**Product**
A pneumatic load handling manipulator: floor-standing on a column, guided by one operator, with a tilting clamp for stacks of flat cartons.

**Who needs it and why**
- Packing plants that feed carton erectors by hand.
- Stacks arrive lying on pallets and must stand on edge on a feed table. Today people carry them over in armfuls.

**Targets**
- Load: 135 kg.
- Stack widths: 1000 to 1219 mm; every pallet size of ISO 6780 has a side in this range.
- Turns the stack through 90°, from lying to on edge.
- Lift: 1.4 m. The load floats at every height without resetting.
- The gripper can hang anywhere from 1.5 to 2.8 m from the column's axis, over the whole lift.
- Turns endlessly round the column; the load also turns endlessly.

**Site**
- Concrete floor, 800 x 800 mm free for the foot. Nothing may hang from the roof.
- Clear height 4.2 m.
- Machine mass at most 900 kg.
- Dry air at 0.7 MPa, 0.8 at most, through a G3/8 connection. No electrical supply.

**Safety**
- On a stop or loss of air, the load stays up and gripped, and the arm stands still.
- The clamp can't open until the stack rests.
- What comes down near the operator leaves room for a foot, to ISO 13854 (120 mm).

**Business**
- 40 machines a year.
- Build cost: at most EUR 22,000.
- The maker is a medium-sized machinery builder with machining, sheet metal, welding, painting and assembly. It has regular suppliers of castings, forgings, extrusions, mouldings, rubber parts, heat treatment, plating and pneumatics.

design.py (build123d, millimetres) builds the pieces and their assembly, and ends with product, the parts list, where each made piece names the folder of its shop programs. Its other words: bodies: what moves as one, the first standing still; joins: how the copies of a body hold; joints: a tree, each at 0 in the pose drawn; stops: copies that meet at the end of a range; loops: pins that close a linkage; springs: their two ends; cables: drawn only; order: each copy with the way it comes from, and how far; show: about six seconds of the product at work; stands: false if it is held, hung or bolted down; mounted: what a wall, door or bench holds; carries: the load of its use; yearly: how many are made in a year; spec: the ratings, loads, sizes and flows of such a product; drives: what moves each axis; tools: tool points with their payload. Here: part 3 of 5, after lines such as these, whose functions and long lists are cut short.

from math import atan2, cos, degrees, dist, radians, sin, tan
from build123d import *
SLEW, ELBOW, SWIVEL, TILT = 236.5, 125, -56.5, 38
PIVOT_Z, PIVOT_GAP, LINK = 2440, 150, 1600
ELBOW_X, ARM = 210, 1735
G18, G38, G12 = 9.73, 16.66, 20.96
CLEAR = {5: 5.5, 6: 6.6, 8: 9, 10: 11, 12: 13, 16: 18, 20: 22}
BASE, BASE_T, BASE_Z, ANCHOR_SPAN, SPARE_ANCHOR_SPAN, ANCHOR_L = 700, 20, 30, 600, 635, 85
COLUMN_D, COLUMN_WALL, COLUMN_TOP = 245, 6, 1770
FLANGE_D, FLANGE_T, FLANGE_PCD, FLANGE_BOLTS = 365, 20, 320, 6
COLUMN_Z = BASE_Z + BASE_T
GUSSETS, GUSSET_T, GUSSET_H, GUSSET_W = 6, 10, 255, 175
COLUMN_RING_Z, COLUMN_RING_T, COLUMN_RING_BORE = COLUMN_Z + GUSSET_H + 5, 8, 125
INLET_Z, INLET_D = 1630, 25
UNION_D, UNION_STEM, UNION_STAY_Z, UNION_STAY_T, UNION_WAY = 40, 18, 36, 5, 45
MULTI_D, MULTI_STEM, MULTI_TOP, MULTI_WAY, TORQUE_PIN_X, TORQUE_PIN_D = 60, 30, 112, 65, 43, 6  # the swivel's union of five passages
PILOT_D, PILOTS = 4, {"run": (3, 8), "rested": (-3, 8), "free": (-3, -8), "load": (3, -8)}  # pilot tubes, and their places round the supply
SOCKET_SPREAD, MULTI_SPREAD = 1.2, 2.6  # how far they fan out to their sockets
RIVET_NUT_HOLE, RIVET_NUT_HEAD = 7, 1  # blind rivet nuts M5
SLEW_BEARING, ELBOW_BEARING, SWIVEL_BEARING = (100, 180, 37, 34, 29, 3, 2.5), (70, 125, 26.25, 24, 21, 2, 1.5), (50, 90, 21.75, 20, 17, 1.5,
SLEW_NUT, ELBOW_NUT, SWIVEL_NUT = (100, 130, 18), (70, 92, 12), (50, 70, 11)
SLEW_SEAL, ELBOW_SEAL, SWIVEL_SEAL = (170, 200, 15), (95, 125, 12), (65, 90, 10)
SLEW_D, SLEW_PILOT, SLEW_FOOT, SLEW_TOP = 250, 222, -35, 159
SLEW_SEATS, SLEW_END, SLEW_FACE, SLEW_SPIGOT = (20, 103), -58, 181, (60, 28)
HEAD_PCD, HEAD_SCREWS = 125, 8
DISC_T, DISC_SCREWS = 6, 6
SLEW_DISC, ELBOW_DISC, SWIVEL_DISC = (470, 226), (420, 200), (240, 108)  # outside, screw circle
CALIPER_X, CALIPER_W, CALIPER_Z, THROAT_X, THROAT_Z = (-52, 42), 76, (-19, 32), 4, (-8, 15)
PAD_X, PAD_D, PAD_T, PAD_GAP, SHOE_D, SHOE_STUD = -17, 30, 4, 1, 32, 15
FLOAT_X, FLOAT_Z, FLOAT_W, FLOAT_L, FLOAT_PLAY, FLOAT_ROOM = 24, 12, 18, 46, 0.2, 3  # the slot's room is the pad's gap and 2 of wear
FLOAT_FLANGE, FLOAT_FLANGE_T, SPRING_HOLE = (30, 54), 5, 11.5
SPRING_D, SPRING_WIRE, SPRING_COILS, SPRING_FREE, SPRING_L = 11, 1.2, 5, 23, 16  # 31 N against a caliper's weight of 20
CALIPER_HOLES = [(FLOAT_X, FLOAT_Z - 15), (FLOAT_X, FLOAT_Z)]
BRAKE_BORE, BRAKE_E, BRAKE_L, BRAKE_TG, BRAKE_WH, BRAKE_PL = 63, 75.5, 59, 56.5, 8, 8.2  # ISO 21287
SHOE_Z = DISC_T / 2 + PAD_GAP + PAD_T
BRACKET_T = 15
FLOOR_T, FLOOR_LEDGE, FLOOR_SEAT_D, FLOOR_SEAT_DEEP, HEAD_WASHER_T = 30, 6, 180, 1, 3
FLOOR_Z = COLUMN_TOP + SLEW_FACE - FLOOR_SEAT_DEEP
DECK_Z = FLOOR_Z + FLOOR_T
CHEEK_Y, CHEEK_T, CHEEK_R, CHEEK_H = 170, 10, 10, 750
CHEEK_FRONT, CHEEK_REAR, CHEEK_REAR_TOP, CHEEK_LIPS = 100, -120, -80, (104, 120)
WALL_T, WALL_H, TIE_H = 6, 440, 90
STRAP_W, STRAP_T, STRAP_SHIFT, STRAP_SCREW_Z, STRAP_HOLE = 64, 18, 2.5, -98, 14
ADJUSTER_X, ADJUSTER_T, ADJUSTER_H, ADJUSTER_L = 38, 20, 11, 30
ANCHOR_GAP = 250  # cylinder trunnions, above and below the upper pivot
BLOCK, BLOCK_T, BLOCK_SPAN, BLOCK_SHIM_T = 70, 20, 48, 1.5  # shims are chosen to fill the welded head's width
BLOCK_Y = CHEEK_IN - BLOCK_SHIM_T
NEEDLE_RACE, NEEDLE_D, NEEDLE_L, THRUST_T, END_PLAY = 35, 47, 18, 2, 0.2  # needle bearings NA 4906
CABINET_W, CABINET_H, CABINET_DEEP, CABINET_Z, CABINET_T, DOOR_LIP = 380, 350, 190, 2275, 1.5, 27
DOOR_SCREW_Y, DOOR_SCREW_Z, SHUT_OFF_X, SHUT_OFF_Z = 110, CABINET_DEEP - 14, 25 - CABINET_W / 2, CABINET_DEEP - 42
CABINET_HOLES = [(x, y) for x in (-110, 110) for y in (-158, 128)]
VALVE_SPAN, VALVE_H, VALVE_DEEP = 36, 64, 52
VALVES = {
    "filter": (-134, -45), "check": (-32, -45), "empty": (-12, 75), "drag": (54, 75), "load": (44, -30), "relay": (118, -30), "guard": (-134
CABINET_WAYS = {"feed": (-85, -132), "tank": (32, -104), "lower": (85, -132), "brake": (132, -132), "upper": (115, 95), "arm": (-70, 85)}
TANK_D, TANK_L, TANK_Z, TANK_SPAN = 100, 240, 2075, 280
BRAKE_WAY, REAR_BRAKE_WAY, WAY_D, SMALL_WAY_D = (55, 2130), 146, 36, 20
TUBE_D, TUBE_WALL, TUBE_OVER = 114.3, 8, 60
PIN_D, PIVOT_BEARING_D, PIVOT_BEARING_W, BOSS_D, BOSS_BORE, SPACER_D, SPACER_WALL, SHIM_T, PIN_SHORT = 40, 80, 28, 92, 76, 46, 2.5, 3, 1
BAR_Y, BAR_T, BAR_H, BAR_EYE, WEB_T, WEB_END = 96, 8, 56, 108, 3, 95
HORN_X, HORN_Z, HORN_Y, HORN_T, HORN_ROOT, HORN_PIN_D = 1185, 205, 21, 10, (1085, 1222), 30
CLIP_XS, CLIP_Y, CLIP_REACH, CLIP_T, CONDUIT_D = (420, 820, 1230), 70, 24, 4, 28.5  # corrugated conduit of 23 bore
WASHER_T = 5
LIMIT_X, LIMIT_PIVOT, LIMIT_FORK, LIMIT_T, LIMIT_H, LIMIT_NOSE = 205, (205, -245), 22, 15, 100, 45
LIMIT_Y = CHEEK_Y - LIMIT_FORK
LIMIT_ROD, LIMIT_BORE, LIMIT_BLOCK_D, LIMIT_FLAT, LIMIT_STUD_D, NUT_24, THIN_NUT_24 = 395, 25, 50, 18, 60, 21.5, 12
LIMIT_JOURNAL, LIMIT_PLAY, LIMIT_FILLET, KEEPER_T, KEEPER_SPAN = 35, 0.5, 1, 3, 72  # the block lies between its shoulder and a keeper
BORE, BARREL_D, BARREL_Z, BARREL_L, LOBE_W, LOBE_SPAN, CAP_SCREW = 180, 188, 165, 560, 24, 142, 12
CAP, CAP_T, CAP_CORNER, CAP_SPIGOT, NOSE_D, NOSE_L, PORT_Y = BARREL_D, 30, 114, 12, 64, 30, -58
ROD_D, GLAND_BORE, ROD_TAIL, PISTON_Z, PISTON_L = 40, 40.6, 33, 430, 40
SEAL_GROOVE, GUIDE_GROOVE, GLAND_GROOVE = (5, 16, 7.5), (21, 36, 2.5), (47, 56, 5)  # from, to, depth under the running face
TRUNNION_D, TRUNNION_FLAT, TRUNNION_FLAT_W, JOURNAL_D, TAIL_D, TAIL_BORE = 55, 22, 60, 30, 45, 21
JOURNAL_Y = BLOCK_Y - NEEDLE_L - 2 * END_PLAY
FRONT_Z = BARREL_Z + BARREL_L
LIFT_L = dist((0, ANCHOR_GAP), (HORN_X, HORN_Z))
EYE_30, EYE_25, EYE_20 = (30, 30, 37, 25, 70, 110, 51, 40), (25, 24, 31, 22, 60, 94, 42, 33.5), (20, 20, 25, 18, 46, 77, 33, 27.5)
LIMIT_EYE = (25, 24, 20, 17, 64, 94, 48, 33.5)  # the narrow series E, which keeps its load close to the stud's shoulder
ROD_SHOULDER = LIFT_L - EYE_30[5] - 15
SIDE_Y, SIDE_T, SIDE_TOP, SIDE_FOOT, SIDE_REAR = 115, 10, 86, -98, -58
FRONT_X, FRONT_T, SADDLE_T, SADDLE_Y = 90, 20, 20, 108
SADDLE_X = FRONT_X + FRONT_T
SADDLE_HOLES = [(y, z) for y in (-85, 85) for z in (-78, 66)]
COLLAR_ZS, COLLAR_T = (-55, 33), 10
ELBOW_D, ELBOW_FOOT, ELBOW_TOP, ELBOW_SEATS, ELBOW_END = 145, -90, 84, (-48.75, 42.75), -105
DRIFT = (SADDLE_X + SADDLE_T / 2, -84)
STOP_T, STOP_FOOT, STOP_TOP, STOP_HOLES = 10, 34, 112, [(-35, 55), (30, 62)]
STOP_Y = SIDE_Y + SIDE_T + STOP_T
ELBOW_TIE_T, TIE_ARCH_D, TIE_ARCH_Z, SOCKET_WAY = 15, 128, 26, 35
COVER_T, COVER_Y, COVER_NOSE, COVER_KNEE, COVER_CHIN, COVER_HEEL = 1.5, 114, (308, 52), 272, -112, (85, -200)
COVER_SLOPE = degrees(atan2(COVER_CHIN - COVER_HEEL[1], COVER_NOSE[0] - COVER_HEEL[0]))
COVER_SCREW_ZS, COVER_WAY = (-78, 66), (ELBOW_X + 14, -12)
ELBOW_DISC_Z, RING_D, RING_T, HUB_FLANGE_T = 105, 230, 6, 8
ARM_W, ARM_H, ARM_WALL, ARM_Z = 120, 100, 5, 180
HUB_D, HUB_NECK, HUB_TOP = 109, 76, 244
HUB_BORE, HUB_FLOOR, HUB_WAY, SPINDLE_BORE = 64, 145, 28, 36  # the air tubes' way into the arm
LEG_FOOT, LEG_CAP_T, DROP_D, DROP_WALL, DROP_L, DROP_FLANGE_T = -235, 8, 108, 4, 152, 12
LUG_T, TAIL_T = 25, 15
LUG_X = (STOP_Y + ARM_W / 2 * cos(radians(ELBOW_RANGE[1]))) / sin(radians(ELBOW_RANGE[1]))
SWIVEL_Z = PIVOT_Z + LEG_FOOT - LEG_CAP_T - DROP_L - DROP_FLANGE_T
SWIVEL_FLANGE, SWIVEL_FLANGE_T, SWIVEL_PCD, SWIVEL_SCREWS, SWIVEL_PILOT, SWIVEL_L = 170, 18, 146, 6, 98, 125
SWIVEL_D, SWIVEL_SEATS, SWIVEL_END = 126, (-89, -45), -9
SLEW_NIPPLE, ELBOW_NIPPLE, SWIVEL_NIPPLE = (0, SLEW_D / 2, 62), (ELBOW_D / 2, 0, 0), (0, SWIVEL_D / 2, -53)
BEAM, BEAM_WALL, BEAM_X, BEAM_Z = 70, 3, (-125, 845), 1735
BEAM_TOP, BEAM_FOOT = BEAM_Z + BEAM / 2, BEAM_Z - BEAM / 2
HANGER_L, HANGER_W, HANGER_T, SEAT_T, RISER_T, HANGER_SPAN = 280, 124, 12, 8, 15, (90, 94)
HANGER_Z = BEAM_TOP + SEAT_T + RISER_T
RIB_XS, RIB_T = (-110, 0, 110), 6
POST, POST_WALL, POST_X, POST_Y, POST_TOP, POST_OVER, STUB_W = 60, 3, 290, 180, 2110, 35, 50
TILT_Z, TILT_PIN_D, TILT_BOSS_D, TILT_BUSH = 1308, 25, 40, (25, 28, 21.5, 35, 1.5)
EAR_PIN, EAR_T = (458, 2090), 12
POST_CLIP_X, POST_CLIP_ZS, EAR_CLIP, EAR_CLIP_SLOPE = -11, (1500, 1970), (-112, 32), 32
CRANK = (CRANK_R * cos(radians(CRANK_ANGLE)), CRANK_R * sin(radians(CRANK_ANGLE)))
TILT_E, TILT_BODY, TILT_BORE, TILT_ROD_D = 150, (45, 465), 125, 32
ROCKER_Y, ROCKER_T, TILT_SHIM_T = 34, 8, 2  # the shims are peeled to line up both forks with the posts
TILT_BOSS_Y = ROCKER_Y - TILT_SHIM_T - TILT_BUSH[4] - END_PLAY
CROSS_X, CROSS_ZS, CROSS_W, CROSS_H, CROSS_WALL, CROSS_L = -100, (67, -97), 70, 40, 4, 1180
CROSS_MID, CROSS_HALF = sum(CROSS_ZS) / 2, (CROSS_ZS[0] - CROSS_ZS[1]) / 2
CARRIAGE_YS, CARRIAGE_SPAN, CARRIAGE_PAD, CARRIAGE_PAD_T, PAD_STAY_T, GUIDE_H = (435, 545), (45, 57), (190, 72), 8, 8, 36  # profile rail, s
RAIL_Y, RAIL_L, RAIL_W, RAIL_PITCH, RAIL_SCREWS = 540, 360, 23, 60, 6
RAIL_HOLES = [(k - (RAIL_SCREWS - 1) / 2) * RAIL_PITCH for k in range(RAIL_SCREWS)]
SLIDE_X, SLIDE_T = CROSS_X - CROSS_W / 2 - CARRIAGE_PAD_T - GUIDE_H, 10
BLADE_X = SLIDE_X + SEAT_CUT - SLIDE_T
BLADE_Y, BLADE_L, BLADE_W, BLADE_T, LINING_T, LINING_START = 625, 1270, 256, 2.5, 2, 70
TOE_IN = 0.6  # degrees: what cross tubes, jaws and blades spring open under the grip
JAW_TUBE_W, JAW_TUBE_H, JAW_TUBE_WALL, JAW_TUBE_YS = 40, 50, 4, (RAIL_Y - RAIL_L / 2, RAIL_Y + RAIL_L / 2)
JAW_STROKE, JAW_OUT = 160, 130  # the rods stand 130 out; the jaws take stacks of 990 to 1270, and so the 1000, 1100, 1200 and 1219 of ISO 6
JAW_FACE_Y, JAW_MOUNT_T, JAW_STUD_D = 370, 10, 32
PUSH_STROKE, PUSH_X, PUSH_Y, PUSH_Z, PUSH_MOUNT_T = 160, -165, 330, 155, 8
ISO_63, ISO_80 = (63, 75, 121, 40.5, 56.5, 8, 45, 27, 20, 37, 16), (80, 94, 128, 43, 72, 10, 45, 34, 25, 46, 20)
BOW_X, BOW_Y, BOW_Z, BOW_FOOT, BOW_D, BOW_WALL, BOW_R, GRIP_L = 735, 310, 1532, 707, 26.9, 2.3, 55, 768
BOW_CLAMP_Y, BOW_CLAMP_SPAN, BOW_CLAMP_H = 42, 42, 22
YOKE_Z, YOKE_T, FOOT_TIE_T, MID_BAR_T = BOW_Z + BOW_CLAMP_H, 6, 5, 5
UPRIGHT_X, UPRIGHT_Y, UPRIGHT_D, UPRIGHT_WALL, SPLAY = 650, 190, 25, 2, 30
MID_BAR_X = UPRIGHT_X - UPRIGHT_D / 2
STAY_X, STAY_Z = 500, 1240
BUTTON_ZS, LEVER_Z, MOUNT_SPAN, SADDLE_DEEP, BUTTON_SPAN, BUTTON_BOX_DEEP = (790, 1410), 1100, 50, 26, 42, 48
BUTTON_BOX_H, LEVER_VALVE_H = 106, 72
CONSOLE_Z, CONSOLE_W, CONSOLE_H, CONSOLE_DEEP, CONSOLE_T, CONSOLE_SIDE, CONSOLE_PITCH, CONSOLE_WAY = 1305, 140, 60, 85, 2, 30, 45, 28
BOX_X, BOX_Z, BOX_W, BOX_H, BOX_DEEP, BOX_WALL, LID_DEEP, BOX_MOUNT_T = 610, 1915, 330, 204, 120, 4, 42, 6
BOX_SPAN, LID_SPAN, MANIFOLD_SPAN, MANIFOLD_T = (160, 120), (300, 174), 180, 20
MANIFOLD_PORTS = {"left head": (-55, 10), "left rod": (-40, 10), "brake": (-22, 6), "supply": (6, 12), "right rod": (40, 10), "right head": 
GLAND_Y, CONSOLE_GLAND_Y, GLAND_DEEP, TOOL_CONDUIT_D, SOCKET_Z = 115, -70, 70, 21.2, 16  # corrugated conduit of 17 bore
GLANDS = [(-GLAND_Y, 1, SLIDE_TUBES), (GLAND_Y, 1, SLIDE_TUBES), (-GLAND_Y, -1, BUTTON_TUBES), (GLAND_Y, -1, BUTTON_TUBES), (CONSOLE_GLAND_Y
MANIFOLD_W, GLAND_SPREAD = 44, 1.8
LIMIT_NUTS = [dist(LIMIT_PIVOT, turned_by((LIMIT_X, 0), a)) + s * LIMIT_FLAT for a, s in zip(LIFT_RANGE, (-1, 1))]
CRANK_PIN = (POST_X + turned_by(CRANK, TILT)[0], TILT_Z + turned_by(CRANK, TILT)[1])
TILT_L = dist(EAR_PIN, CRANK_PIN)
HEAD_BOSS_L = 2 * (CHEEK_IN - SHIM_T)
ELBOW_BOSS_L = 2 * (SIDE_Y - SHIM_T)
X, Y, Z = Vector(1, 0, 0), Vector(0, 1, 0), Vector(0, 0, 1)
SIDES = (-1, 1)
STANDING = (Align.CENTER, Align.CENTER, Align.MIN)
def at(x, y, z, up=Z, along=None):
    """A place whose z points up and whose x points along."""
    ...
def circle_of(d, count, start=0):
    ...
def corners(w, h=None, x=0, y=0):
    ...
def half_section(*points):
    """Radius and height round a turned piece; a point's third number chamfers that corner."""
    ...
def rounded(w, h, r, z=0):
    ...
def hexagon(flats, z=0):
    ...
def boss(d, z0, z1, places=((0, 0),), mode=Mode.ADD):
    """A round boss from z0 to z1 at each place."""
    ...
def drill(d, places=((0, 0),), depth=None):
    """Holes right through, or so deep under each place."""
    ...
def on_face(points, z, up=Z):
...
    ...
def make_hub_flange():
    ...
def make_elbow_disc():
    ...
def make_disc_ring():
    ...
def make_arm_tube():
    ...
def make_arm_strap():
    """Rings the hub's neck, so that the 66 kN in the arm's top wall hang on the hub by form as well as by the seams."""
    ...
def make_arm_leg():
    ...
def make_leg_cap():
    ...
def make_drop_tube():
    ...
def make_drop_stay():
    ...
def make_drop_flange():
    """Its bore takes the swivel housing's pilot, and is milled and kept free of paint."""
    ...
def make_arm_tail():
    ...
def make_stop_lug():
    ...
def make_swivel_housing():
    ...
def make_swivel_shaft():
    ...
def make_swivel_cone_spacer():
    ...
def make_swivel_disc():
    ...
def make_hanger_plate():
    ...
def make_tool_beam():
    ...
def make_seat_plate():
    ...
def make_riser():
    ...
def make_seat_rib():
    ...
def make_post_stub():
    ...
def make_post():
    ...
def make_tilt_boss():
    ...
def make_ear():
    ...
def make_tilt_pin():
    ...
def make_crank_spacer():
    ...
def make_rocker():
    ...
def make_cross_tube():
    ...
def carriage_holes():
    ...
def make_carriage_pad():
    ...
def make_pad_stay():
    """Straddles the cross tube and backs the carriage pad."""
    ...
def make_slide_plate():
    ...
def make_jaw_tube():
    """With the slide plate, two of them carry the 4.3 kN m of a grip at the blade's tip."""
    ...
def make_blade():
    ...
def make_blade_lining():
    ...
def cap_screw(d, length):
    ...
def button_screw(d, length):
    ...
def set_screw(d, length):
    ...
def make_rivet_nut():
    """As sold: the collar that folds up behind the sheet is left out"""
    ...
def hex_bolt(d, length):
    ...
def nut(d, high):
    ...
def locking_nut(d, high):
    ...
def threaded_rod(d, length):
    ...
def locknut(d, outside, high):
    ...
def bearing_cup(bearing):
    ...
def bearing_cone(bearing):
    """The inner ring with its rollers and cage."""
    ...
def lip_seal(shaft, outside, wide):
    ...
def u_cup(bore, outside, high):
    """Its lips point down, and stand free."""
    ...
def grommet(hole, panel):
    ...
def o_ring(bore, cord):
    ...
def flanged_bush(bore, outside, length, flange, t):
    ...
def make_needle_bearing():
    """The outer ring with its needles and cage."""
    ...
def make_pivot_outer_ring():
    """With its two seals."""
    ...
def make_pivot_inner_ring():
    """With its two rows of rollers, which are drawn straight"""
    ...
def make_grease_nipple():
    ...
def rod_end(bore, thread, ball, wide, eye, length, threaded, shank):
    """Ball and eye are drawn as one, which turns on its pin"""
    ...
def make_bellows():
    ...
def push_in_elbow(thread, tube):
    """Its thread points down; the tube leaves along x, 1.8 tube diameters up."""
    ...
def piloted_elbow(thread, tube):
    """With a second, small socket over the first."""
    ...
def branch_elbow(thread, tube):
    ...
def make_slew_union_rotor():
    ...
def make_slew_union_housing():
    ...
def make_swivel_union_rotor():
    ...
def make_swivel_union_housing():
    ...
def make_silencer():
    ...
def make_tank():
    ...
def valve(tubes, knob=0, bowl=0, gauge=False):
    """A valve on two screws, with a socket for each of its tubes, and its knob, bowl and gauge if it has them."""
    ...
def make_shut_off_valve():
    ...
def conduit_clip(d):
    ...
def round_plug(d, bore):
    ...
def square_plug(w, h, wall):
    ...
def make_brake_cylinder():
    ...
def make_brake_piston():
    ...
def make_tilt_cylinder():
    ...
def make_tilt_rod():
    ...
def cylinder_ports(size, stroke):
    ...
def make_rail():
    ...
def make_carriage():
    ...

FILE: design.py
def make_control_box():
    with BuildPart() as box:
        extrude(rounded(BOX_W, BOX_H, 14), BOX_DEEP)
        extrude(rounded(BOX_W - 2 * BOX_WALL, BOX_H - 2 * BOX_WALL, 10, BOX_WALL), BOX_DEEP, mode=Mode.SUBTRACT)
        boss(26, 0, BOX_DEEP, corners(*LID_SPAN))
        drill(6, on_face(corners(*LID_SPAN), BOX_DEEP), 20)
        drill(CLEAR[6], corners(*BOX_SPAN) + [(s * MANIFOLD_SPAN / 2, 0) for s in SIDES])
        drill(25, [at(x, s * BOX_H / 2, GLAND_DEEP, Y * s) for x, s, _ in GLANDS], BOX_WALL)
        extrude(rounded(132, 24, 10), BOX_WALL, mode=Mode.SUBTRACT)  # bares the manifold's ports
    return box.part


def make_control_box_lid():
    with BuildPart() as lid:
        extrude(rounded(BOX_W + 3, BOX_H + 3, 15), LID_DEEP)
        fillet(lid.edges().group_by(Axis.Z)[-1], 6)
        extrude(rounded(BOX_W - 2 * BOX_WALL, BOX_H - 2 * BOX_WALL, 10), LID_DEEP - BOX_WALL, mode=Mode.SUBTRACT)
        boss(28, 0, LID_DEEP - BOX_WALL, corners(*LID_SPAN))
        drill(CLEAR[6], corners(*LID_SPAN))
        for x, y in corners(BOX_W, BOX_H):  # the screws sit in notched corners
            extrude(Pos(x, y) * rounded(46, 46, 8, 15), LID_DEEP, mode=Mode.SUBTRACT)
        boss(7, LID_DEEP, LID_DEEP + 2, [(-12, 52), (12, 52), (0, -40), (0, -64)])  # heads of the screws that hold the air diagram inside
    return lid.part


def make_valve_manifold():
    high = GLAND_DEEP - BOX_WALL
    with BuildPart() as block:
        extrude(rounded(2 * GLAND_Y + 32, MANIFOLD_W, 3), MANIFOLD_T)
        with Locations((18, 10, MANIFOLD_T)):
            with GridLocations(26, 0, 5, 1):
                Box(22, 84, 32, align=STANDING)
        with Locations((-GLAND_Y, 0), (CONSOLE_GLAND_Y, 0), (GLAND_Y, 0)):  # the logic blocks, in line with the glands
            Box(26, MANIFOLD_W, high + 16, align=STANDING)
        drill(CLEAR[6], [(s * MANIFOLD_SPAN / 2, 0) for s in SIDES])
        for x, d in MANIFOLD_PORTS.values():
            drill(d, [at(x, 0, 0, -Z)], 14)
        drill(PILOT_D, [at(MANIFOLD_PORTS["supply"][0] + SOCKET_SPREAD * y, SOCKET_SPREAD * x, 0, -Z) for x, y in PILOTS.values()], 14)
        for gland, s, tubes in GLANDS:
            for x, z, d in tubes:
                drill(d, [at(gland + GLAND_SPREAD * x, s * MANIFOLD_W / 2, high + GLAND_SPREAD * z, Y * s)], 14)
    return block.part


def make_conduit_gland():
    with BuildPart() as gland:
        extrude(hexagon(30), 6)
        revolve(half_section((0, -9), (12.5, -9), (12.5, 0), (14, 0), (14, 26, 3), (0, 26)))
        drill(TOOL_CONDUIT_D + 0.5)
    return gland.part


def make_button_box():
    with BuildPart() as box:
        extrude(rounded(62, BUTTON_BOX_H, 7), BUTTON_BOX_DEEP - 16)
        extrude(rounded(64, BUTTON_BOX_H + 2, 8, BUTTON_BOX_DEEP - 16), 16)
        fillet(box.edges().group_by(Axis.Z)[-1], 3)
        drill(22, [(0, s * BUTTON_SPAN / 2, BUTTON_BOX_DEEP) for s in SIDES], 20)
        drill(7, on_face(corners(46, 90), BUTTON_BOX_DEEP), 5)
        drill(TOOL_CONDUIT_D, [at(0, s * BUTTON_BOX_H / 2, SOCKET_Z, Y * s) for s in SIDES], 10)
        drill(5, [at(0, s * MOUNT_SPAN / 2, 0, -Z) for s in SIDES], 14)
    return box.part


def make_push_button():
    with BuildPart() as button:
        revolve(half_section((0, -18), (11, -18, 1), (11, 0), (15, 0), (15, 9, 2), (11, 9), (11, 13, 1), (0, 13)))
    return button.part


def make_lever_valve():
    with BuildPart() as body:
        extrude(rounded(36, LEVER_VALVE_H, 3), 32)
        drill(TOOL_CONDUIT_D, [at(0, s * LEVER_VALVE_H / 2, SOCKET_Z, Y * s) for s in SIDES], 6)
        revolve(half_section((0, 32), (11, 32), (11, 44, 2), (3, 44), (3, 70), (6, 74), (6, 115, 2), (0, 115)))
        drill(5, [at(0, s * MOUNT_SPAN / 2, 0, -Z) for s in SIDES], 14)
    return body.part


def make_bow_clamp():
    with BuildPart() as half:
        extrude(rounded(58, 28, 3, 0.5), BOW_CLAMP_H - 0.5)
        drill(BOW_D, [at(0, 0, 0, Y)])
        drill(CLEAR[6], [(s * BOW_CLAMP_SPAN / 2, 0) for s in SIDES])
    return half.part




def aimed(start, end, y=0):
    """A place at start (x, z) whose z points at end."""
    return Pos(start[0], y, start[1]) * Rot(0, degrees(atan2(end[0] - start[0], end[1] - start[1])), 0)


def on_edge(x, y, z, t):
    """Stands a plate in the xz plane, with the middle of its thickness at y."""
    return at(x, y + t / 2, z, -Y)


def both_ends(frames, reach):
    """Places on both sides of each frame, pointing outward along its y."""
    return [f * at(0, s * reach, 0, Y * s) for f in frames for s in SIDES]


def spread(frames, points, z=0, up=Z):
    return [f * at(x, y, z, up) for f in frames for x, y in points]


def copies(piece, places, then=Location()):
    return [place * then * piece for place in places]


column_top = Pos(0, 0, COLUMN_TOP)
slew_union = column_top * at(0, 0, SLEW_END, -Z)
inlet = at(0, -COLUMN_D / 2, INLET_Z, -Y, -Z)
head = Rot(0, 0, SLEW)
link = head * Pos(0, 0, PIVOT_Z)
carrier = link * Pos(LINK, 0, 0)
elbow = carrier * Pos(ELBOW_X, 0, 0)
arm = elbow * Rot(0, 0, ELBOW)
drop = arm * Pos(ARM, 0, SWIVEL_Z - PIVOT_Z)
swivel = drop * Rot(0, 0, SWIVEL)
tool = swivel * Pos(0, 0, -SWIVEL_Z)
slide = tool * Pos(POST_X, 0, TILT_Z) * Rot(0, -TILT, 0)

inlet_ports = [inlet * Pos(0, 0, 10), inlet * at(0, 0, -20, -Z)]
spindle_port = head * at(0, 0, COLUMN_TOP + SLEW_FACE + SLEW_SPIGOT[1], Z, Y)
cabinet = head * at(CHEEK_REAR, 0, CABINET_Z, -X, -Y)
tank = head * at(CHEEK_REAR + WALL_T + TANK_D / 2 + 2, 0, TANK_Z, -X, -Y)
shut_off = cabinet * at(SHUT_OFF_X, CABINET_T - CABINET_H / 2, SHUT_OFF_Z, -Y)
nipples = [column_top * at(*SLEW_NIPPLE, Y), elbow * at(*ELBOW_NIPPLE, X), drop * at(*SWIVEL_NIPPLE, Y)]
door_nuts = [cabinet * at(s * (CABINET_W / 2 + RIVET_NUT_HEAD), v * DOOR_SCREW_Y, DOOR_SCREW_Z, X * s) for s in SIDES for v in SIDES]
head_pivots = [link, link * Pos(0, 0, -PIVOT_GAP)]
elbow_pivots = [carrier, carrier * Pos(0, 0, -PIVOT_GAP)]
boss_ends = both_ends(head_pivots, HEAD_BOSS_L / 2) + both_ends(elbow_pivots, ELBOW_BOSS_L / 2)
anchors = [link * Pos(0, 0, s * ANCHOR_GAP) for s in SIDES]
horn_pins = [link * Pos(HORN_X, 0, s * HORN_Z) for s in SIDES]
lifters = [link * aimed((0, s * ANCHOR_GAP), (HORN_X, s * HORN_Z)) for s in SIDES]  # the lower one pushes, the upper one pulls
rear_caps = [f * at(0, 0, BARREL_Z, -Z, -X) for f in lifters]
front_caps = [f * Pos(0, 0, FRONT_Z) for f in lifters]
lift_ports = [f * at(0, PORT_Y, CAP_T, Z, toward) for f, toward in ((rear_caps[0], -X), (front_caps[1], -Y))]
limiter = link * aimed((LIMIT_X, 0), LIMIT_PIVOT, LIMIT_Y)
limiter_block = limiter * Pos(0, 0, dist((LIMIT_X, 0), LIMIT_PIVOT))
keeper = link * at(LIMIT_PIVOT[0], LIMIT_Y + LIMIT_FORK + LIMIT_T, LIMIT_PIVOT[1], Y)
clips = [link * Pos(x, CLIP_Y - CLIP_REACH, BAR_H / 2 + RIVET_NUT_HEAD - PIVOT_GAP) for x in CLIP_XS]
calipers = [
    head * Rot(0, 0, -90) * Pos(SLEW_DISC[0] / 2, 0, COLUMN_TOP + SLEW_TOP + DISC_T / 2),
    elbow * Rot(0, 0, -90) * at(ELBOW_DISC[0] / 2, 0, ELBOW_DISC_Z + DISC_T / 2, -Z),
    swivel * at(SWIVEL_DISC[0] / 2, 0, -SWIVEL_L - DISC_T / 2, -Z),
    head * Rot(0, 0, 180) * Pos(SLEW_DISC[0] / 2, 0, COLUMN_TOP + SLEW_TOP + DISC_T / 2)]
brake_ports = [f * at(PAD_X + BRAKE_E / 2, 0, CALIPER_Z[1] + BRAKE_L - BRAKE_PL, X, toward) for f, toward in zip(calipers, (Z, Z, Y, Z))]
cover_way = carrier * at(COVER_WAY[0], -COVER_Y, COVER_WAY[1], Y)
swivel_union = swivel * Pos(0, 0, SWIVEL_END) * Rot(0, 0, -90)
post_clips = [tool * at(POST_X + POST_CLIP_X, s * (POST_Y + POST / 2 + RIVET_NUT_HEAD), z, Y * s, Z * -s) for s in SIDES for z in POST_CLIP_ZS]
ear_pins = [tool * Pos(EAR_PIN[0], s * POST_Y, EAR_PIN[1]) for s in SIDES]
ear_clips = [f * Pos(EAR_CLIP[0], s * (POST / 2 + EAR_T), EAR_CLIP[1]) * Rot(0, -EAR_CLIP_SLOPE, 0) * at(0, 0, 0, Y * s, X * s) for f, s in zip(ear_pins, SIDES)]
tilt_pins = [slide * Pos(0, s * POST_Y, 0) for s in SIDES]
crank_pins = [slide * Pos(CRANK[0], s * POST_Y, CRANK[1]) for s in SIDES]
pin_ends = both_ends(horn_pins, HORN_Y + HORN_T) + both_ends(ear_pins + tilt_pins + crank_pins, ROCKER_Y + ROCKER_T) + [limiter * at(0, LIMIT_EYE[2] / 2 + END_PLAY, 0, Y)]
tilters = [tool * aimed(EAR_PIN, CRANK_PIN, s * POST_Y) * Rot(0, 0, 90 + 90 * s) for s in SIDES]  # ports inward
tilt_ports = [f * at(0, TILT_E / 2, z, Y, Z * s) for f in tilters for z, s in ((TILT_BODY[0] + 20, 1), (TILT_BODY[1] - 20, -1))]
jaws = [slide * at(0, 0, CROSS_MID, X, Y * s) for s in SIDES]  # x outward, z away from the blades
jaw_cylinders = [f * at(JAW_FACE_Y, 0, CROSS_X, X) for f in jaws]
pushers = [slide * at(PUSH_X, s * PUSH_Y, PUSH_Z, -X, -Y) for s in SIDES]
jaw_ports = [f * p * Rot(0, 0, -90 * s * v) for f, s in zip(jaw_cylinders, SIDES) for p, v in zip(cylinder_ports(ISO_80, JAW_STROKE), SIDES)]  # rod side, head side
pusher_ports = [f * p for f in pushers for p in cylinder_ports(ISO_63, PUSH_STROKE)]
jaw_sensors = [f * at(12 * s, 1.5 - ISO_80[1] / 2, -ISO_80[2] / 2 - JAW_STROKE, -Y, Z) for f, s in zip(jaw_cylinders, SIDES)]
guides = [f * Pos(0, z - CROSS_MID, SLIDE_X) for f in jaws for z in CROSS_ZS]
carriage_pads = [f * Pos(sum(CARRIAGE_YS) / 2, 0, GUIDE_H) for f in guides]
jaw_tubes = [f * Pos(0, s * CROSS_HALF, BLADE_X - JAW_TUBE_H / 2) for f in jaws for s in SIDES]
blade_roots = [f * at(BLADE_Y, 0, BLADE_X, X, -Z) for f in jaws]
blades = [f * Rot(0, TOE_IN, 0) for f in blade_roots]
control_box = tool * at(BOX_X, 0, BOX_Z, X)
glands = [control_box * at(x, s * BOX_H / 2, GLAND_DEEP, Y * s) for x, s, _ in GLANDS]
uprights = [tool * Pos(UPRIGHT_X, s * UPRIGHT_Y, 0) * Rot(0, 0, s * SPLAY) for s in SIDES]
saddles = [f * at(0, 0, z, X) for z in (*BUTTON_ZS, LEVER_Z) for f in uprights]
console = tool * Pos(MID_BAR_X, 0, CONSOLE_Z)
console_sides = [console * at(CONSOLE_SIDE, s * (CONSOLE_W / 2 - CONSOLE_T), 0, Y * s, X * -s) for s in SIDES]
load_knob, parking, stop = (console * at(CONSOLE_DEEP - CONSOLE_T, k * CONSOLE_PITCH, 0, X) for k in (-1, 0, 1))  # regulator and stop button
selectors = [parking, *console_sides]  # slew and elbow brakes, swivel brake, pushers
tube_ends = [*[tool * at(BOW_X, s * BOW_Y, BOW_FOOT, -Z) for s in SIDES], tool * at(MID_BAR_X - MID_BAR_T, 0, STAY_Z, X)]
BRACKET = on_edge(0, (CALIPER_W + BRACKET_T) / 2 + FLOAT_PLAY, 0, BRACKET_T)
SPRING_SEAT = BRACKET * at(FLOAT_X, FLOAT_Z + FLOAT_L / 2 + FLOAT_ROOM - SPRING_L, BRACKET_T / 2, Y)
ACROSS = at(0, 0, 0, Y)


if __name__ == "__main__":
    assembly = Compound(children=[
        Pos(0, 0, BASE_Z) * make_base_plate(),  # Base plate-1
        *copies(threaded_rod(20, ANCHOR_L), on_face(corners(ANCHOR_SPAN), ANCHOR_L)),  # Anchor
        *copies(nut(20, 18), [p for z in (BASE_Z - 21, COLUMN_Z + 3) for p in on_face(corners(ANCHOR_SPAN), z)]),  # Anchor nut
        *copies(ring(37, 21, 3), [p for z in (BASE_Z - 3, COLUMN_Z) for p in on_face(corners(ANCHOR_SPAN), z)]),  # Anchor washer
        Pos(0, 0, COLUMN_Z) * make_column(),  # Column-1
        Pos(0, 0, COLUMN_RING_Z) * make_column_ring(),  # Column ring-1
        *copies(make_gusset(), [Rot(0, 0, 30 + 360 * k / GUSSETS) for k in range(GUSSETS)], on_edge(COLUMN_D / 2, 0, COLUMN_Z, GUSSET_T)),  # Gusset
        column_top * Pos(0, 0, -FLANGE_T) * make_column_flange(),  # Column flange-1
        slew_union * Pos(0, 0, UNION_STAY_Z) * make_column_stay(),  # Column stay-1
        inlet * make_inlet_socket(),  # Inlet socket-1
        *copies(push_in_elbow(G38, 12), inlet_ports),  # Inlet elbow
        column_top * make_slew_housing(),  # Slew housing-1
        column_top * make_column_flange(),  # Housing flange-1
        *copies(hex_bolt(16, 65), spread([column_top], circle_of(FLANGE_PCD, FLANGE_BOLTS, 30), FLANGE_T)),  # Flange bolt
        *copies(locking_nut(16, 14.8), spread([column_top], circle_of(FLANGE_PCD, FLANGE_BOLTS, 30), -FLANGE_T, -Z)),  # Flange nut
        *copies(bearing_cup(SLEW_BEARING), [column_top * at(0, 0, z, Z * s) for z, s in zip(SLEW_SEATS, SIDES)]),  # Slew bearing cup
        *copies(bearing_cone(SLEW_BEARING), [column_top * at(0, 0, z, Z * s) for z, s in zip(SLEW_SEATS, SIDES)]),  # Slew bearing cone
        column_top * Pos(0, 0, spacer_foot(SLEW_BEARING, SLEW_SEATS)) * make_slew_cone_spacer(),  # Slew cone spacer-1
        *copies(lip_seal(*SLEW_SEAL), [column_top * at(0, 0, z - s * SLEW_SEAL[2], Z * s) for z, s in zip((SLEW_FOOT, SLEW_TOP), SIDES)]),  # Slew seal
        head * column_top * make_slew_spindle(),  # Slew spindle-1
        column_top * Pos(0, 0, SLEW_FOOT) * make_slew_sleeve(),  # Slew sleeve-1
        column_top * at(0, 0, SLEW_FOOT, -Z) * locknut(*SLEW_NUT),  # Slew locknut-1
        slew_union * make_slew_union_rotor(),  # Slew union rotor-1
        slew_union * make_slew_union_housing(),  # Slew union housing-1
        slew_union * Pos(0, 0, UNION_STAY_Z) * grommet(UNION_WAY, UNION_STAY_T),  # Union grommet-1
        *copies(make_grease_nipple(), nipples),  # Grease nipple
        spindle_port * push_in_elbow(G12, 12),  # Spindle elbow-1
        column_top * Pos(0, 0, SLEW_TOP) * make_slew_disc(),  # Slew disc-1
        *copies(cap_screw(8, 20), spread([column_top], circle_of(SLEW_DISC[1], DISC_SCREWS), SLEW_TOP + DISC_T)),  # Slew disc screw

        *copies(make_caliper(), calipers),  # Caliper
        *copies(ring(PAD_D, 6, PAD_T), [f * Pos(PAD_X, 0, z) for z in (THROAT_Z[0], SHOE_Z - PAD_T) for f in calipers]),  # Brake pad
        *copies(make_brake_shoe(), calipers, Pos(PAD_X, 0, SHOE_Z)),  # Brake shoe
        *copies(make_brake_cylinder(), calipers, Pos(PAD_X, 0, CALIPER_Z[1])),  # Brake cylinder
        *copies(make_brake_piston(), calipers, Pos(PAD_X, 0, CALIPER_Z[1])),  # Brake piston
        *copies(cap_screw(6, 70), spread(calipers, corners(BRAKE_TG, x=PAD_X), CALIPER_Z[1] + BRAKE_L)),  # Brake cylinder screw
        *copies(push_in_elbow(G18, 6), brake_ports),  # Pilot elbow
        *copies(make_caliper_slide(), calipers, BRACKET),  # Caliper slide
        *copies(make_caliper_spring(), calipers, SPRING_SEAT),  # Caliper spring
        *copies(cap_screw(8, 35), spread([f * BRACKET for f in calipers], CALIPER_HOLES, -FLOAT_FLANGE_T, -Z)),  # Caliper screw
        calipers[0] * BRACKET * make_slew_brake_bracket(),  # Slew brake bracket-1
        calipers[1] * BRACKET * make_elbow_brake_bracket(),  # Elbow brake bracket-1
        calipers[2] * BRACKET * make_swivel_brake_bracket(),  # Swivel brake bracket-1
        calipers[3] * BRACKET * make_rear_brake_bracket(),  # Rear brake bracket-1

        head * Pos(0, 0, FLOOR_Z) * make_head_floor(),  # Head floor-1
        *copies(ring(30, 17, HEAD_WASHER_T), spread([head], circle_of(HEAD_PCD, HEAD_SCREWS, 22.5), DECK_Z)),  # Head washer
        *copies(cap_screw(16, 55), spread([head], circle_of(HEAD_PCD, HEAD_SCREWS, 22.5), DECK_Z + HEAD_WASHER_T)),  # Head screw
        head * Pos(0, 0, DECK_Z) * make_near_cheek(),  # Near cheek-1
        head * Pos(0, 0, DECK_Z) * make_far_cheek(),  # Far cheek-1
        head * at(CHEEK_REAR + WALL_T, 0, DECK_Z, -X, -Y) * make_head_wall(),  # Head wall-1
        head * at(CHEEK_REAR_TOP + 6, 0, DECK_Z + CHEEK_H - TIE_H / 2 - 10, X) * make_head_tie(),  # Head tie-1
        *copies(make_pin_strap(), [link * on_edge(0, s * (CHEEK_Y + STRAP_T / 2), -PIVOT_GAP / 2, STRAP_T) for s in SIDES]),  # Pin strap
        *copies(ring(20, 10.5, 2), both_ends([link * Pos(0, 0, STRAP_SCREW_Z)], CHEEK_Y + STRAP_T)),  # Strap washer
        *copies(hex_bolt(10, 30), both_ends([link * Pos(0, 0, STRAP_SCREW_Z)], CHEEK_Y + STRAP_T + 2)),  # Strap screw
        *copies(make_adjuster_lug(), [link * at(v * ADJUSTER_X, s * CHEEK_Y, -PIVOT_GAP, X * v, Z * (-s * v)) for s in SIDES for v in SIDES]),  # Adjuster lug
        *copies(set_screw(16, ADJUSTER_L), [link * at(v * (STRAP_W / 2 + ADJUSTER_L), s * (CHEEK_Y + ADJUSTER_H), -PIVOT_GAP, X * v) for v in SIDES for s in SIDES]),  # Adjuster screw
        *copies(make_trunnion_block(), both_ends(anchors, BLOCK_Y - BLOCK_T)),  # Trunnion block
        *copies(make_block_shim(), both_ends(anchors, BLOCK_Y)),  # Block shim
        *copies(make_needle_bearing(), both_ends(anchors, BLOCK_Y - NEEDLE_L / 2)),  # Trunnion bearing
        *copies(ring(NEEDLE_RACE, JOURNAL_D, NEEDLE_L), both_ends(anchors, JOURNAL_Y)),  # Trunnion inner ring
        *copies(hex_bolt(8, 30), spread(both_ends(anchors, CHEEK_Y), corners(BLOCK_SPAN))),  # Block screw
        cabinet * make_cabinet(),  # Cabinet-1
        cabinet * at(0, 0, CABINET_DEEP + 2 * CABINET_T, -Z) * make_cabinet_door(),  # Cabinet door-1
        *copies(cap_screw(6, 8), spread([cabinet], CABINET_HOLES, CABINET_T)),  # Cabinet screw
        *copies(grommet(WAY_D, WALL_T + CABINET_T), spread([cabinet], CABINET_WAYS.values(), -WALL_T)),  # Cabinet grommet
        head * at(BRAKE_WAY[0], -CHEEK_Y, BRAKE_WAY[1], Y) * grommet(SMALL_WAY_D, CHEEK_T),  # Cheek grommet-1
        *copies(button_screw(5, 16), door_nuts, Pos(0, 0, CABINET_T)),  # Door screw
        shut_off * make_shut_off_valve(),  # Shut off valve-1
        cabinet * Pos(*VALVES["filter"], CABINET_T) * valve({0: 4, 2: 12, 3: 12}, knob=28, bowl=60, gauge=True),  # Filter regulator-1
        cabinet * Pos(*VALVES["check"], CABINET_T) * valve({0: 12, 1: 12, 2: 12, 3: 12, 4: 6, 5: 6}),  # Check valve-1
        cabinet * Pos(*VALVES["empty"], CABINET_T) * valve({1: 6, 2: 6, 3: 6}, knob=40, gauge=True),  # Balance regulator-1
        cabinet * Pos(*VALVES["drag"], CABINET_T) * valve({0: 6, 2: 6}, knob=40, gauge=True),  # Drag regulator-1

        cabinet * Pos(*VALVES["load"], CABINET_T) * valve({0: 4, 1: 6, 2: 6}),  # Load valve-1
        cabinet * Pos(*VALVES["relay"], CABINET_T) * valve({0: 12, 1: 4, 2: 12, 3: 12, 4: 6}, knob=12, bowl=16),  # Relay valve-1
        cabinet * Pos(*VALVES["guard"], CABINET_T) * valve(dict.fromkeys(range(6), 4), knob=12),  # Guard valve-1
        cabinet * Pos(*VALVES["brake"], CABINET_T) * valve({0: 4, 1: 6, 2: 6, 3: 6, 4: 6, 5: 6}),  # Brake valve-1
        *copies(cap_screw(6, 60), spread([cabinet], valve_holes(), CABINET_T + VALVE_DEEP)),  # Valve screw
        tank * make_tank(),  # Reserve tank-1
        *copies(cap_screw(6, 10), spread([tank], [(s * TANK_SPAN / 2, 0) for s in SIDES], TANK_D / 2 - 2, -Z)),  # Tank screw

        link * make_upper_link(),  # Upper link-1
        *copies(round_plug(TUBE_D, TUBE_D - 2 * TUBE_WALL), [link * at(x + s * TUBE_OVER, 0, 0, X * s) for x, s in zip((0, LINK), SIDES)]),  # Link plug
        *copies(make_horn(), [link * on_edge(HORN_X, s * (HORN_Y + HORN_T / 2), 0, HORN_T) for s in SIDES]),  # Horn
        *copies(make_link_bar(), [link * on_edge(0, s * (BAR_Y + BAR_T / 2), -PIVOT_GAP, BAR_T) for s in SIDES]),  # Link bar
        link * Pos(0, 0, BAR_H / 2 - WEB_T - PIVOT_GAP) * make_link_web(),  # Link web-1
        *copies(conduit_clip(CONDUIT_D), clips),  # Link clip
        *copies(conduit_clip(TOOL_CONDUIT_D), post_clips + ear_clips),  # Post clip
        *copies(make_rivet_nut(), clips + post_clips + door_nuts, Pos(0, 0, -RIVET_NUT_HEAD)),  # Rivet nut
        *copies(button_screw(5, 16), clips + post_clips, Pos(0, 0, CLIP_T)),  # Clip screw
        *copies(button_screw(5, 12), ear_clips, Pos(0, 0, CLIP_T)),  # Ear screw
        *copies(make_head_boss(), head_pivots, ACROSS),  # Head boss
        *copies(make_elbow_boss(), elbow_pivots, ACROSS),  # Elbow boss
        *copies(make_pivot_outer_ring(), boss_ends, Pos(0, 0, -PIVOT_BEARING_W / 2)),  # Pivot outer ring
        *copies(make_pivot_inner_ring(), boss_ends, Pos(0, 0, -PIVOT_BEARING_W / 2)),  # Pivot inner ring
        *copies(make_head_spacer(), head_pivots, at(0, PIVOT_BEARING_W - HEAD_BOSS_L / 2, 0, Y)),  # Head spacer
        *copies(make_elbow_spacer(), elbow_pivots, at(0, PIVOT_BEARING_W - ELBOW_BOSS_L / 2, 0, Y)),  # Elbow spacer
        *copies(ring(56, PIN_D + 0.2, SHIM_T), boss_ends),  # Pivot shim
        *copies(ring(52, NEEDLE_RACE + 0.2, THRUST_T), both_ends(anchors, BLOCK_Y - BLOCK_T - THRUST_T - END_PLAY)),  # Thrust washer
        *copies(make_head_pin(), head_pivots, ACROSS),  # Head pin
        *copies(make_elbow_pin(), elbow_pivots, ACROSS),  # Elbow pin
        *copies(make_end_washer(), both_ends(head_pivots, CHEEK_Y + STRAP_T) + both_ends(elbow_pivots, SIDE_Y + SIDE_T)),  # End washer
        *copies(hex_bolt(10, 20), both_ends(head_pivots, CHEEK_Y + STRAP_T) + both_ends(elbow_pivots, SIDE_Y + SIDE_T), Pos(0, 0, WASHER_T)),  # End screw
        *copies(make_horn_pin(), horn_pins, ACROSS),  # Horn pin
        *copies(ring(38, HORN_PIN_D + 0.2, 2.3), both_ends(horn_pins, HORN_Y - 2.3)),  # Horn shim
        *copies(make_tilt_pin(), ear_pins + tilt_pins + crank_pins, ACROSS),  # Tilt pin
        *copies(make_small_washer(), pin_ends),  # Small washer
        *copies(hex_bolt(8, 20), pin_ends, Pos(0, 0, WASHER_T)),  # Small screw

        link * on_edge(LIMIT_PIVOT[0], LIMIT_Y + LIMIT_FORK + LIMIT_T / 2, LIMIT_PIVOT[1], LIMIT_T) * make_outer_limiter_plate(),  # Outer limiter plate-1
        link * on_edge(LIMIT_PIVOT[0], LIMIT_Y - LIMIT_FORK - LIMIT_T / 2, LIMIT_PIVOT[1], LIMIT_T) * make_inner_limiter_plate(),  # Inner limiter plate-1
        link * at(LIMIT_PIVOT[0] + LIMIT_NOSE, LIMIT_Y, LIMIT_PIVOT[1], X) * make_limiter_bridge(),  # Limiter bridge-1
        limiter_block * at(0, 0, 0, Y, Z) * make_limiter_block(),  # Limiter block-1
        keeper * make_limiter_keeper(),  # Limiter keeper-1
        *copies(button_screw(6, 12), spread([keeper], keeper_holes(), KEEPER_T)),  # Keeper screw
        link * at(LIMIT_X, 0, 0, Y) * make_limiter_stud(),  # Limiter stud-1
        limiter * Rot(0, 180, 0) * rod_end(*LIMIT_EYE),  # Limiter eye-1
        limiter * at(0, 0, LIMIT_EYE[5] - 36, -Z) * threaded_rod(24, LIMIT_ROD),  # Limiter rod-1
        *copies(nut(24, NUT_24), [limiter * Pos(0, 0, z) for z in (LIMIT_NUTS[0] - NUT_24, LIMIT_NUTS[1])]),  # Limiter nut
        *copies(nut(24, THIN_NUT_24), [limiter * Pos(0, 0, z) for z in (LIMIT_EYE[5], LIMIT_NUTS[0] - NUT_24 - THIN_NUT_24, LIMIT_NUTS[1] + NUT_24)]),  # Limiter jam nut

        *copies(make_cylinder_barrel(), lifters, Pos(0, 0, BARREL_Z)),  # Cylinder barrel
        *copies(make_rear_cap(), rear_caps),  # Rear cap
        *copies(make_front_cap(), front_caps),  # Front cap
        *copies(o_ring(BORE - 5, 3), rear_caps + front_caps, Pos(0, 0, -6)),  # Cap seal
        *copies(cap_screw(CAP_SCREW, 60), spread(rear_caps + front_caps, corners(LOBE_SPAN), CAP_T)),  # Barrel screw
        *copies(ring(46, ROD_D + 0.06, 50), front_caps, Pos(0, 0, -CAP_SPIGOT)),  # Rod bush
        *copies(u_cup(ROD_D, ROD_D + 2 * GLAND_GROOVE[2], 8), front_caps, Pos(0, 0, GLAND_GROOVE[1] - 4)),  # Rod seal
        *copies(piloted_elbow(G38, 12), lift_ports),  # Lift elbow
        *copies(make_silencer(), [front_caps[0], rear_caps[1]], Pos(0, PORT_Y, CAP_T)),  # Silencer
        *copies(make_trunnion(), lifters, at(0, 0, 0, Y, Z)),  # Trunnion
        *copies(make_tail_spacer(), lifters, Pos(0, 0, TRUNNION_FLAT)),  # Tail spacer
        *copies(cap_screw(20, 160), lifters, at(0, 0, -TRUNNION_FLAT, -Z)),  # Tail screw
        *copies(make_piston(), lifters, Pos(0, 0, PISTON_Z)),  # Piston
        *copies(u_cup(BORE - 2 * SEAL_GROOVE[2], BORE, 10), [f * at(0, 0, PISTON_Z + z + 5 * s, Z * -s) for f, z, s in zip(lifters, SEAL_GROOVE[1::-1], SIDES)]),  # Piston seal
        *copies(ring(BORE - 0.2, BORE - 2 * GUIDE_GROOVE[2], GUIDE_GROOVE[1] - GUIDE_GROOVE[0] - 0.2), lifters, Pos(0, 0, PISTON_Z + GUIDE_GROOVE[0])),  # Guide band
        *copies(o_ring(24, 2.5), lifters, Pos(0, 0, PISTON_Z + PISTON_L - 0.95)),  # Shoulder seal
        *copies(make_piston_rod(), lifters, Pos(0, 0, PISTON_Z)),  # Piston rod
        *copies(locking_nut(24, NUT_24), lifters, at(0, 0, PISTON_Z, -Z)),  # Piston nut
        *copies(nut(30, 15), lifters, Pos(0, 0, ROD_SHOULDER)),  # Lift eye nut
        *copies(rod_end(*EYE_30), lifters, Pos(0, 0, LIFT_L)),  # Lift eye
        *copies(make_bellows(), front_caps, Pos(0, 0, CAP_T + NOSE_L)),  # Bellows

        *copies(make_elbow_side(), [carrier * on_edge(0, s * (SIDE_Y + SIDE_T / 2), 0, SIDE_T) for s in SIDES]),  # Elbow side
        carrier * at(FRONT_X, 0, 0, X) * make_elbow_front(),  # Elbow front-1
        carrier * at(SIDE_REAR - ELBOW_TIE_T, 0, 0, X) * make_elbow_tie(),  # Elbow tie-1
        carrier * at(SADDLE_X, 0, 0, X) * make_elbow_saddle(),  # Elbow saddle-1
        *copies(hex_bolt(16, 40), spread([carrier * at(FRONT_X, 0, 0, X)], SADDLE_HOLES, 0, -Z)),  # Saddle screw
        *copies(cap_screw(10, 35), both_ends([carrier * Pos(DRIFT[0], 0, DRIFT[1])], SADDLE_Y + 35)),  # Drift screw
        *copies(nut(10, 8.4), both_ends([carrier * Pos(DRIFT[0], 0, DRIFT[1])], SIDE_Y + SIDE_T)),  # Drift nut
        *copies(make_elbow_collar(), [elbow * Pos(0, 0, z) for z in COLLAR_ZS]),  # Elbow collar
        elbow * make_elbow_housing(),  # Elbow housing-1
        *copies(bearing_cup(ELBOW_BEARING), [elbow * at(0, 0, z, Z * s) for z, s in zip(ELBOW_SEATS, SIDES)]),  # Elbow bearing cup
        *copies(bearing_cone(ELBOW_BEARING), [elbow * at(0, 0, z, Z * s) for z, s in zip(ELBOW_SEATS, SIDES)]),  # Elbow bearing cone
        elbow * Pos(0, 0, spacer_foot(ELBOW_BEARING, ELBOW_SEATS)) * make_elbow_cone_spacer(),  # Elbow cone spacer-1
        *copies(lip_seal(*ELBOW_SEAL), [elbow * at(0, 0, z - s * ELBOW_SEAL[2], Z * s) for z, s in zip((ELBOW_FOOT, ELBOW_TOP), SIDES)]),  # Elbow seal
        elbow * Pos(0, 0, ELBOW_FOOT) * make_elbow_sleeve(),  # Elbow sleeve-1
        elbow * at(0, 0, ELBOW_FOOT, -Z) * locknut(*ELBOW_NUT),  # Elbow locknut-1
        *copies(make_cover_stud(), [elbow * at(ELBOW_D / 2, 0, z, X) for z in COVER_SCREW_ZS]),  # Cover stud
        carrier * make_elbow_cover(),  # Elbow cover-1
        carrier * Pos(COVER_HEEL[0], 0, COVER_HEEL[1]) * Rot(0, -COVER_SLOPE, 0) * Pos(0, 0, -COVER_T) * make_cover_floor(),  # Cover floor-1
        *copies(grommet(SMALL_WAY_D, COVER_T), [cover_way, cabinet * at(0, -CABINET_H / 2, REAR_BRAKE_WAY, Y)]),  # Cover grommet
        *copies(button_screw(5, 12), [carrier * at(COVER_NOSE[0], 0, z, X) for z in COVER_SCREW_ZS]),  # Cover screw
        *copies(make_stop_plate(), [carrier * on_edge(0, s * (STOP_Y - STOP_T / 2), 0, STOP_T) for s in SIDES]),  # Stop plate
        *copies(cap_screw(10, 20), [carrier * at(x, s * STOP_Y, z, Y * s) for s in SIDES for x, z in STOP_HOLES]),  # Stop screw

        arm * make_elbow_spindle(),  # Elbow spindle-1
        arm * Pos(0, 0, HUB_TOP) * round_plug(HUB_BORE + 10, HUB_BORE),  # Hub plug-1
        arm * Pos(0, 0, ELBOW_DISC_Z + DISC_T) * make_hub_flange(),  # Hub flange-1
        arm * Pos(0, 0, ELBOW_DISC_Z) * make_elbow_disc(),  # Elbow disc-1
        arm * Pos(0, 0, ELBOW_DISC_Z - RING_T) * make_disc_ring(),  # Disc ring-1
        *copies(button_screw(8, 20), spread([arm], circle_of(ELBOW_DISC[1], DISC_SCREWS), ELBOW_DISC_Z - RING_T, -Z)),  # Elbow disc screw
        arm * Pos(0, 0, ARM_Z) * make_arm_tube(),  # Arm tube-1
        arm * Pos(0, 0, ARM_Z + ARM_H / 2) * make_arm_strap(),  # Arm strap-1
        arm * on_edge(-HUB_D / 2, 0, ARM_Z - ARM_H / 2, TAIL_T) * make_arm_tail(),  # Arm tail-1
        arm * at(LUG_X, 0, ARM_Z, X) * make_stop_lug(),  # Stop lug-1
        arm * Pos(ARM, 0, LEG_FOOT) * make_arm_leg(),  # Arm leg-1
        arm * Pos(ARM, 0, LEG_FOOT - LEG_CAP_T) * make_leg_cap(),  # Leg cap-1
        drop * Pos(0, 0, DROP_FLANGE_T) * make_drop_tube(),  # Drop tube-1
        drop * Pos(0, 0, SWIVEL_END + UNION_STAY_Z) * make_drop_stay(),  # Drop stay-1
        drop * make_drop_flange(),  # Drop flange-1

        drop * make_swivel_housing(),  # Swivel housing-1
        *copies(hex_bolt(10, 30), spread([drop], circle_of(SWIVEL_PCD, SWIVEL_SCREWS), DROP_FLANGE_T)),  # Swivel screw
        *copies(bearing_cup(SWIVEL_BEARING), [drop * at(0, 0, z, Z * s) for z, s in zip(SWIVEL_SEATS, SIDES)]),  # Swivel bearing cup
        *copies(bearing_cone(SWIVEL_BEARING), [drop * at(0, 0, z, Z * s) for z, s in zip(SWIVEL_SEATS, SIDES)]),  # Swivel bearing cone
        drop * Pos(0, 0, spacer_foot(SWIVEL_BEARING, SWIVEL_SEATS)) * make_swivel_cone_spacer(),  # Swivel cone spacer-1
        swivel * Pos(0, 0, SWIVEL_SEATS[1] + SWIVEL_BEARING[2]) * locknut(*SWIVEL_NUT),  # Swivel locknut-1
        swivel * make_swivel_shaft(),  # Swivel shaft-1
        swivel_union * make_swivel_union_rotor(),  # Swivel union rotor-1
        drop * Pos(0, 0, SWIVEL_END) * make_swivel_union_housing(),  # Swivel union housing-1
        drop * Pos(0, 0, SWIVEL_END + UNION_STAY_Z) * grommet(MULTI_WAY, UNION_STAY_T),  # Drop grommet-1
        drop * at(0, 0, SWIVEL_SEAL[2] - SWIVEL_L, -Z) * lip_seal(*SWIVEL_SEAL),  # Swivel seal-1
        drop * Pos(0, 0, -SWIVEL_L - DISC_T) * make_swivel_disc(),  # Swivel disc-1
        *copies(cap_screw(6, 20), spread([drop], circle_of(SWIVEL_DISC[1], DISC_SCREWS), -SWIVEL_L - DISC_T, -Z)),  # Swivel disc screw
        tool * Pos(0, 0, HANGER_Z) * make_hanger_plate(),  # Hanger plate-1

        tool * at(BEAM_X[0], 0, BEAM_Z, X) * make_tool_beam(),  # Tool beam-1
        *copies(square_plug(BEAM, BEAM, BEAM_WALL), [tool * at(x, 0, BEAM_Z, X * s) for x, s in zip(BEAM_X, SIDES)]),  # Beam plug
        tool * Pos(0, 0, BEAM_TOP) * make_seat_plate(),  # Seat plate-1
        *copies(make_seat_rib(), [tool * at(x - s * RIB_T / 2, s * BEAM / 2, BEAM_TOP, X * s, Y * s) for s in SIDES for x in RIB_XS]),  # Seat rib
        tool * Pos(0, 0, BEAM_TOP + SEAT_T) * make_riser(),  # Riser-1
        *copies(cap_screw(10, 35), spread([tool], corners(*HANGER_SPAN), BEAM_TOP, -Z)),  # Hanger screw
        *copies(make_post_stub(), both_ends([tool * Pos(POST_X, 0, BEAM_Z)], BEAM / 2)),  # Post stub
        *copies(make_post(), [tool * Pos(POST_X, s * POST_Y, TILT_Z) for s in SIDES]),  # Post
        *copies(square_plug(POST, POST, POST_WALL), [tool * at(POST_X, s * POST_Y, z, Z * v) for z, v in zip((TILT_Z - POST_OVER, POST_TOP), SIDES) for s in SIDES]),  # Post plug
        *copies(make_ear(), [f * on_edge(0, s * (POST + EAR_T) / 2, 0, EAR_T) for f in ear_pins for s in SIDES]),  # Ear
        *copies(make_tilt_boss(), tilt_pins, ACROSS),  # Tilt boss
        *copies(flanged_bush(*TILT_BUSH), both_ends(tilt_pins, TILT_BOSS_Y)),  # Tilt bush
        *copies(ring(35, TILT_PIN_D + 0.2, TILT_SHIM_T), both_ends(tilt_pins, ROCKER_Y - TILT_SHIM_T)),  # Tilt shim
        *copies(make_tilt_cylinder(), tilters),  # Tilt cylinder
        *copies(piloted_elbow(G38, 10), tilt_ports[::2]),  # Tilt check
        *copies(branch_elbow(G38, 10), tilt_ports[1::2]),  # Tilt throttle
        *copies(make_tilt_rod(), tilters, Pos(0, 0, TILT_L)),  # Tilt rod
        *copies(nut(24, THIN_NUT_24), tilters, Pos(0, 0, TILT_L - EYE_25[5] - THIN_NUT_24)),  # Tilt eye nut
        *copies(rod_end(*EYE_25), tilters, Pos(0, 0, TILT_L)),  # Tilt eye
        *copies(make_crank_spacer(), both_ends(crank_pins, EYE_25[2] / 2 + END_PLAY)),  # Crank spacer

        *copies(make_rocker(), [f * on_edge(0, s * (ROCKER_Y + ROCKER_T / 2), 0, ROCKER_T) for f in tilt_pins for s in SIDES]),  # Rocker
        *copies(make_cross_tube(), [slide * at(CROSS_X, -CROSS_L / 2, z, Y) for z in CROSS_ZS]),  # Cross tube
        *copies(square_plug(CROSS_W, CROSS_H, CROSS_WALL), [slide * at(CROSS_X, s * CROSS_L / 2, z, Y * s) for s in SIDES for z in CROSS_ZS]),  # Cross plug
        *copies(make_carriage_pad(), carriage_pads),  # Carriage pad
        *copies(make_pad_stay(), carriage_pads, at(-PAD_STAY_T / 2, 0, CARRIAGE_PAD_T, X)),  # Pad stay
        *copies(make_carriage(), [f * Pos(y, 0, 0) for f in guides for y in CARRIAGE_YS]),  # Carriage
        *copies(cap_screw(8, 20), spread(carriage_pads, carriage_holes(), CARRIAGE_PAD_T)),  # Carriage screw
        *copies(make_rail(), guides, Pos(RAIL_Y, 0, 0)),  # Rail
        *copies(cap_screw(6, 20), spread(guides, [(RAIL_Y + x, 0) for x in RAIL_HOLES], 13)),  # Rail screw
        *copies(make_slide_plate(), jaws, Pos(RAIL_Y, 0, BLADE_X)),  # Slide plate
        *copies(make_jaw_tube(), jaw_tubes, at(JAW_TUBE_YS[0], 0, 0, X)),  # Jaw tube
        *copies(square_plug(JAW_TUBE_W, JAW_TUBE_H, JAW_TUBE_WALL), [f * at(y, 0, 0, X * s) for y, s in zip(JAW_TUBE_YS, SIDES) for f in jaw_tubes]),  # Jaw plug
        *copies(make_blade(), blades),  # Blade
        *copies(make_blade_lining(), blades, Pos(0, 0, -LINING_T)),  # Blade lining
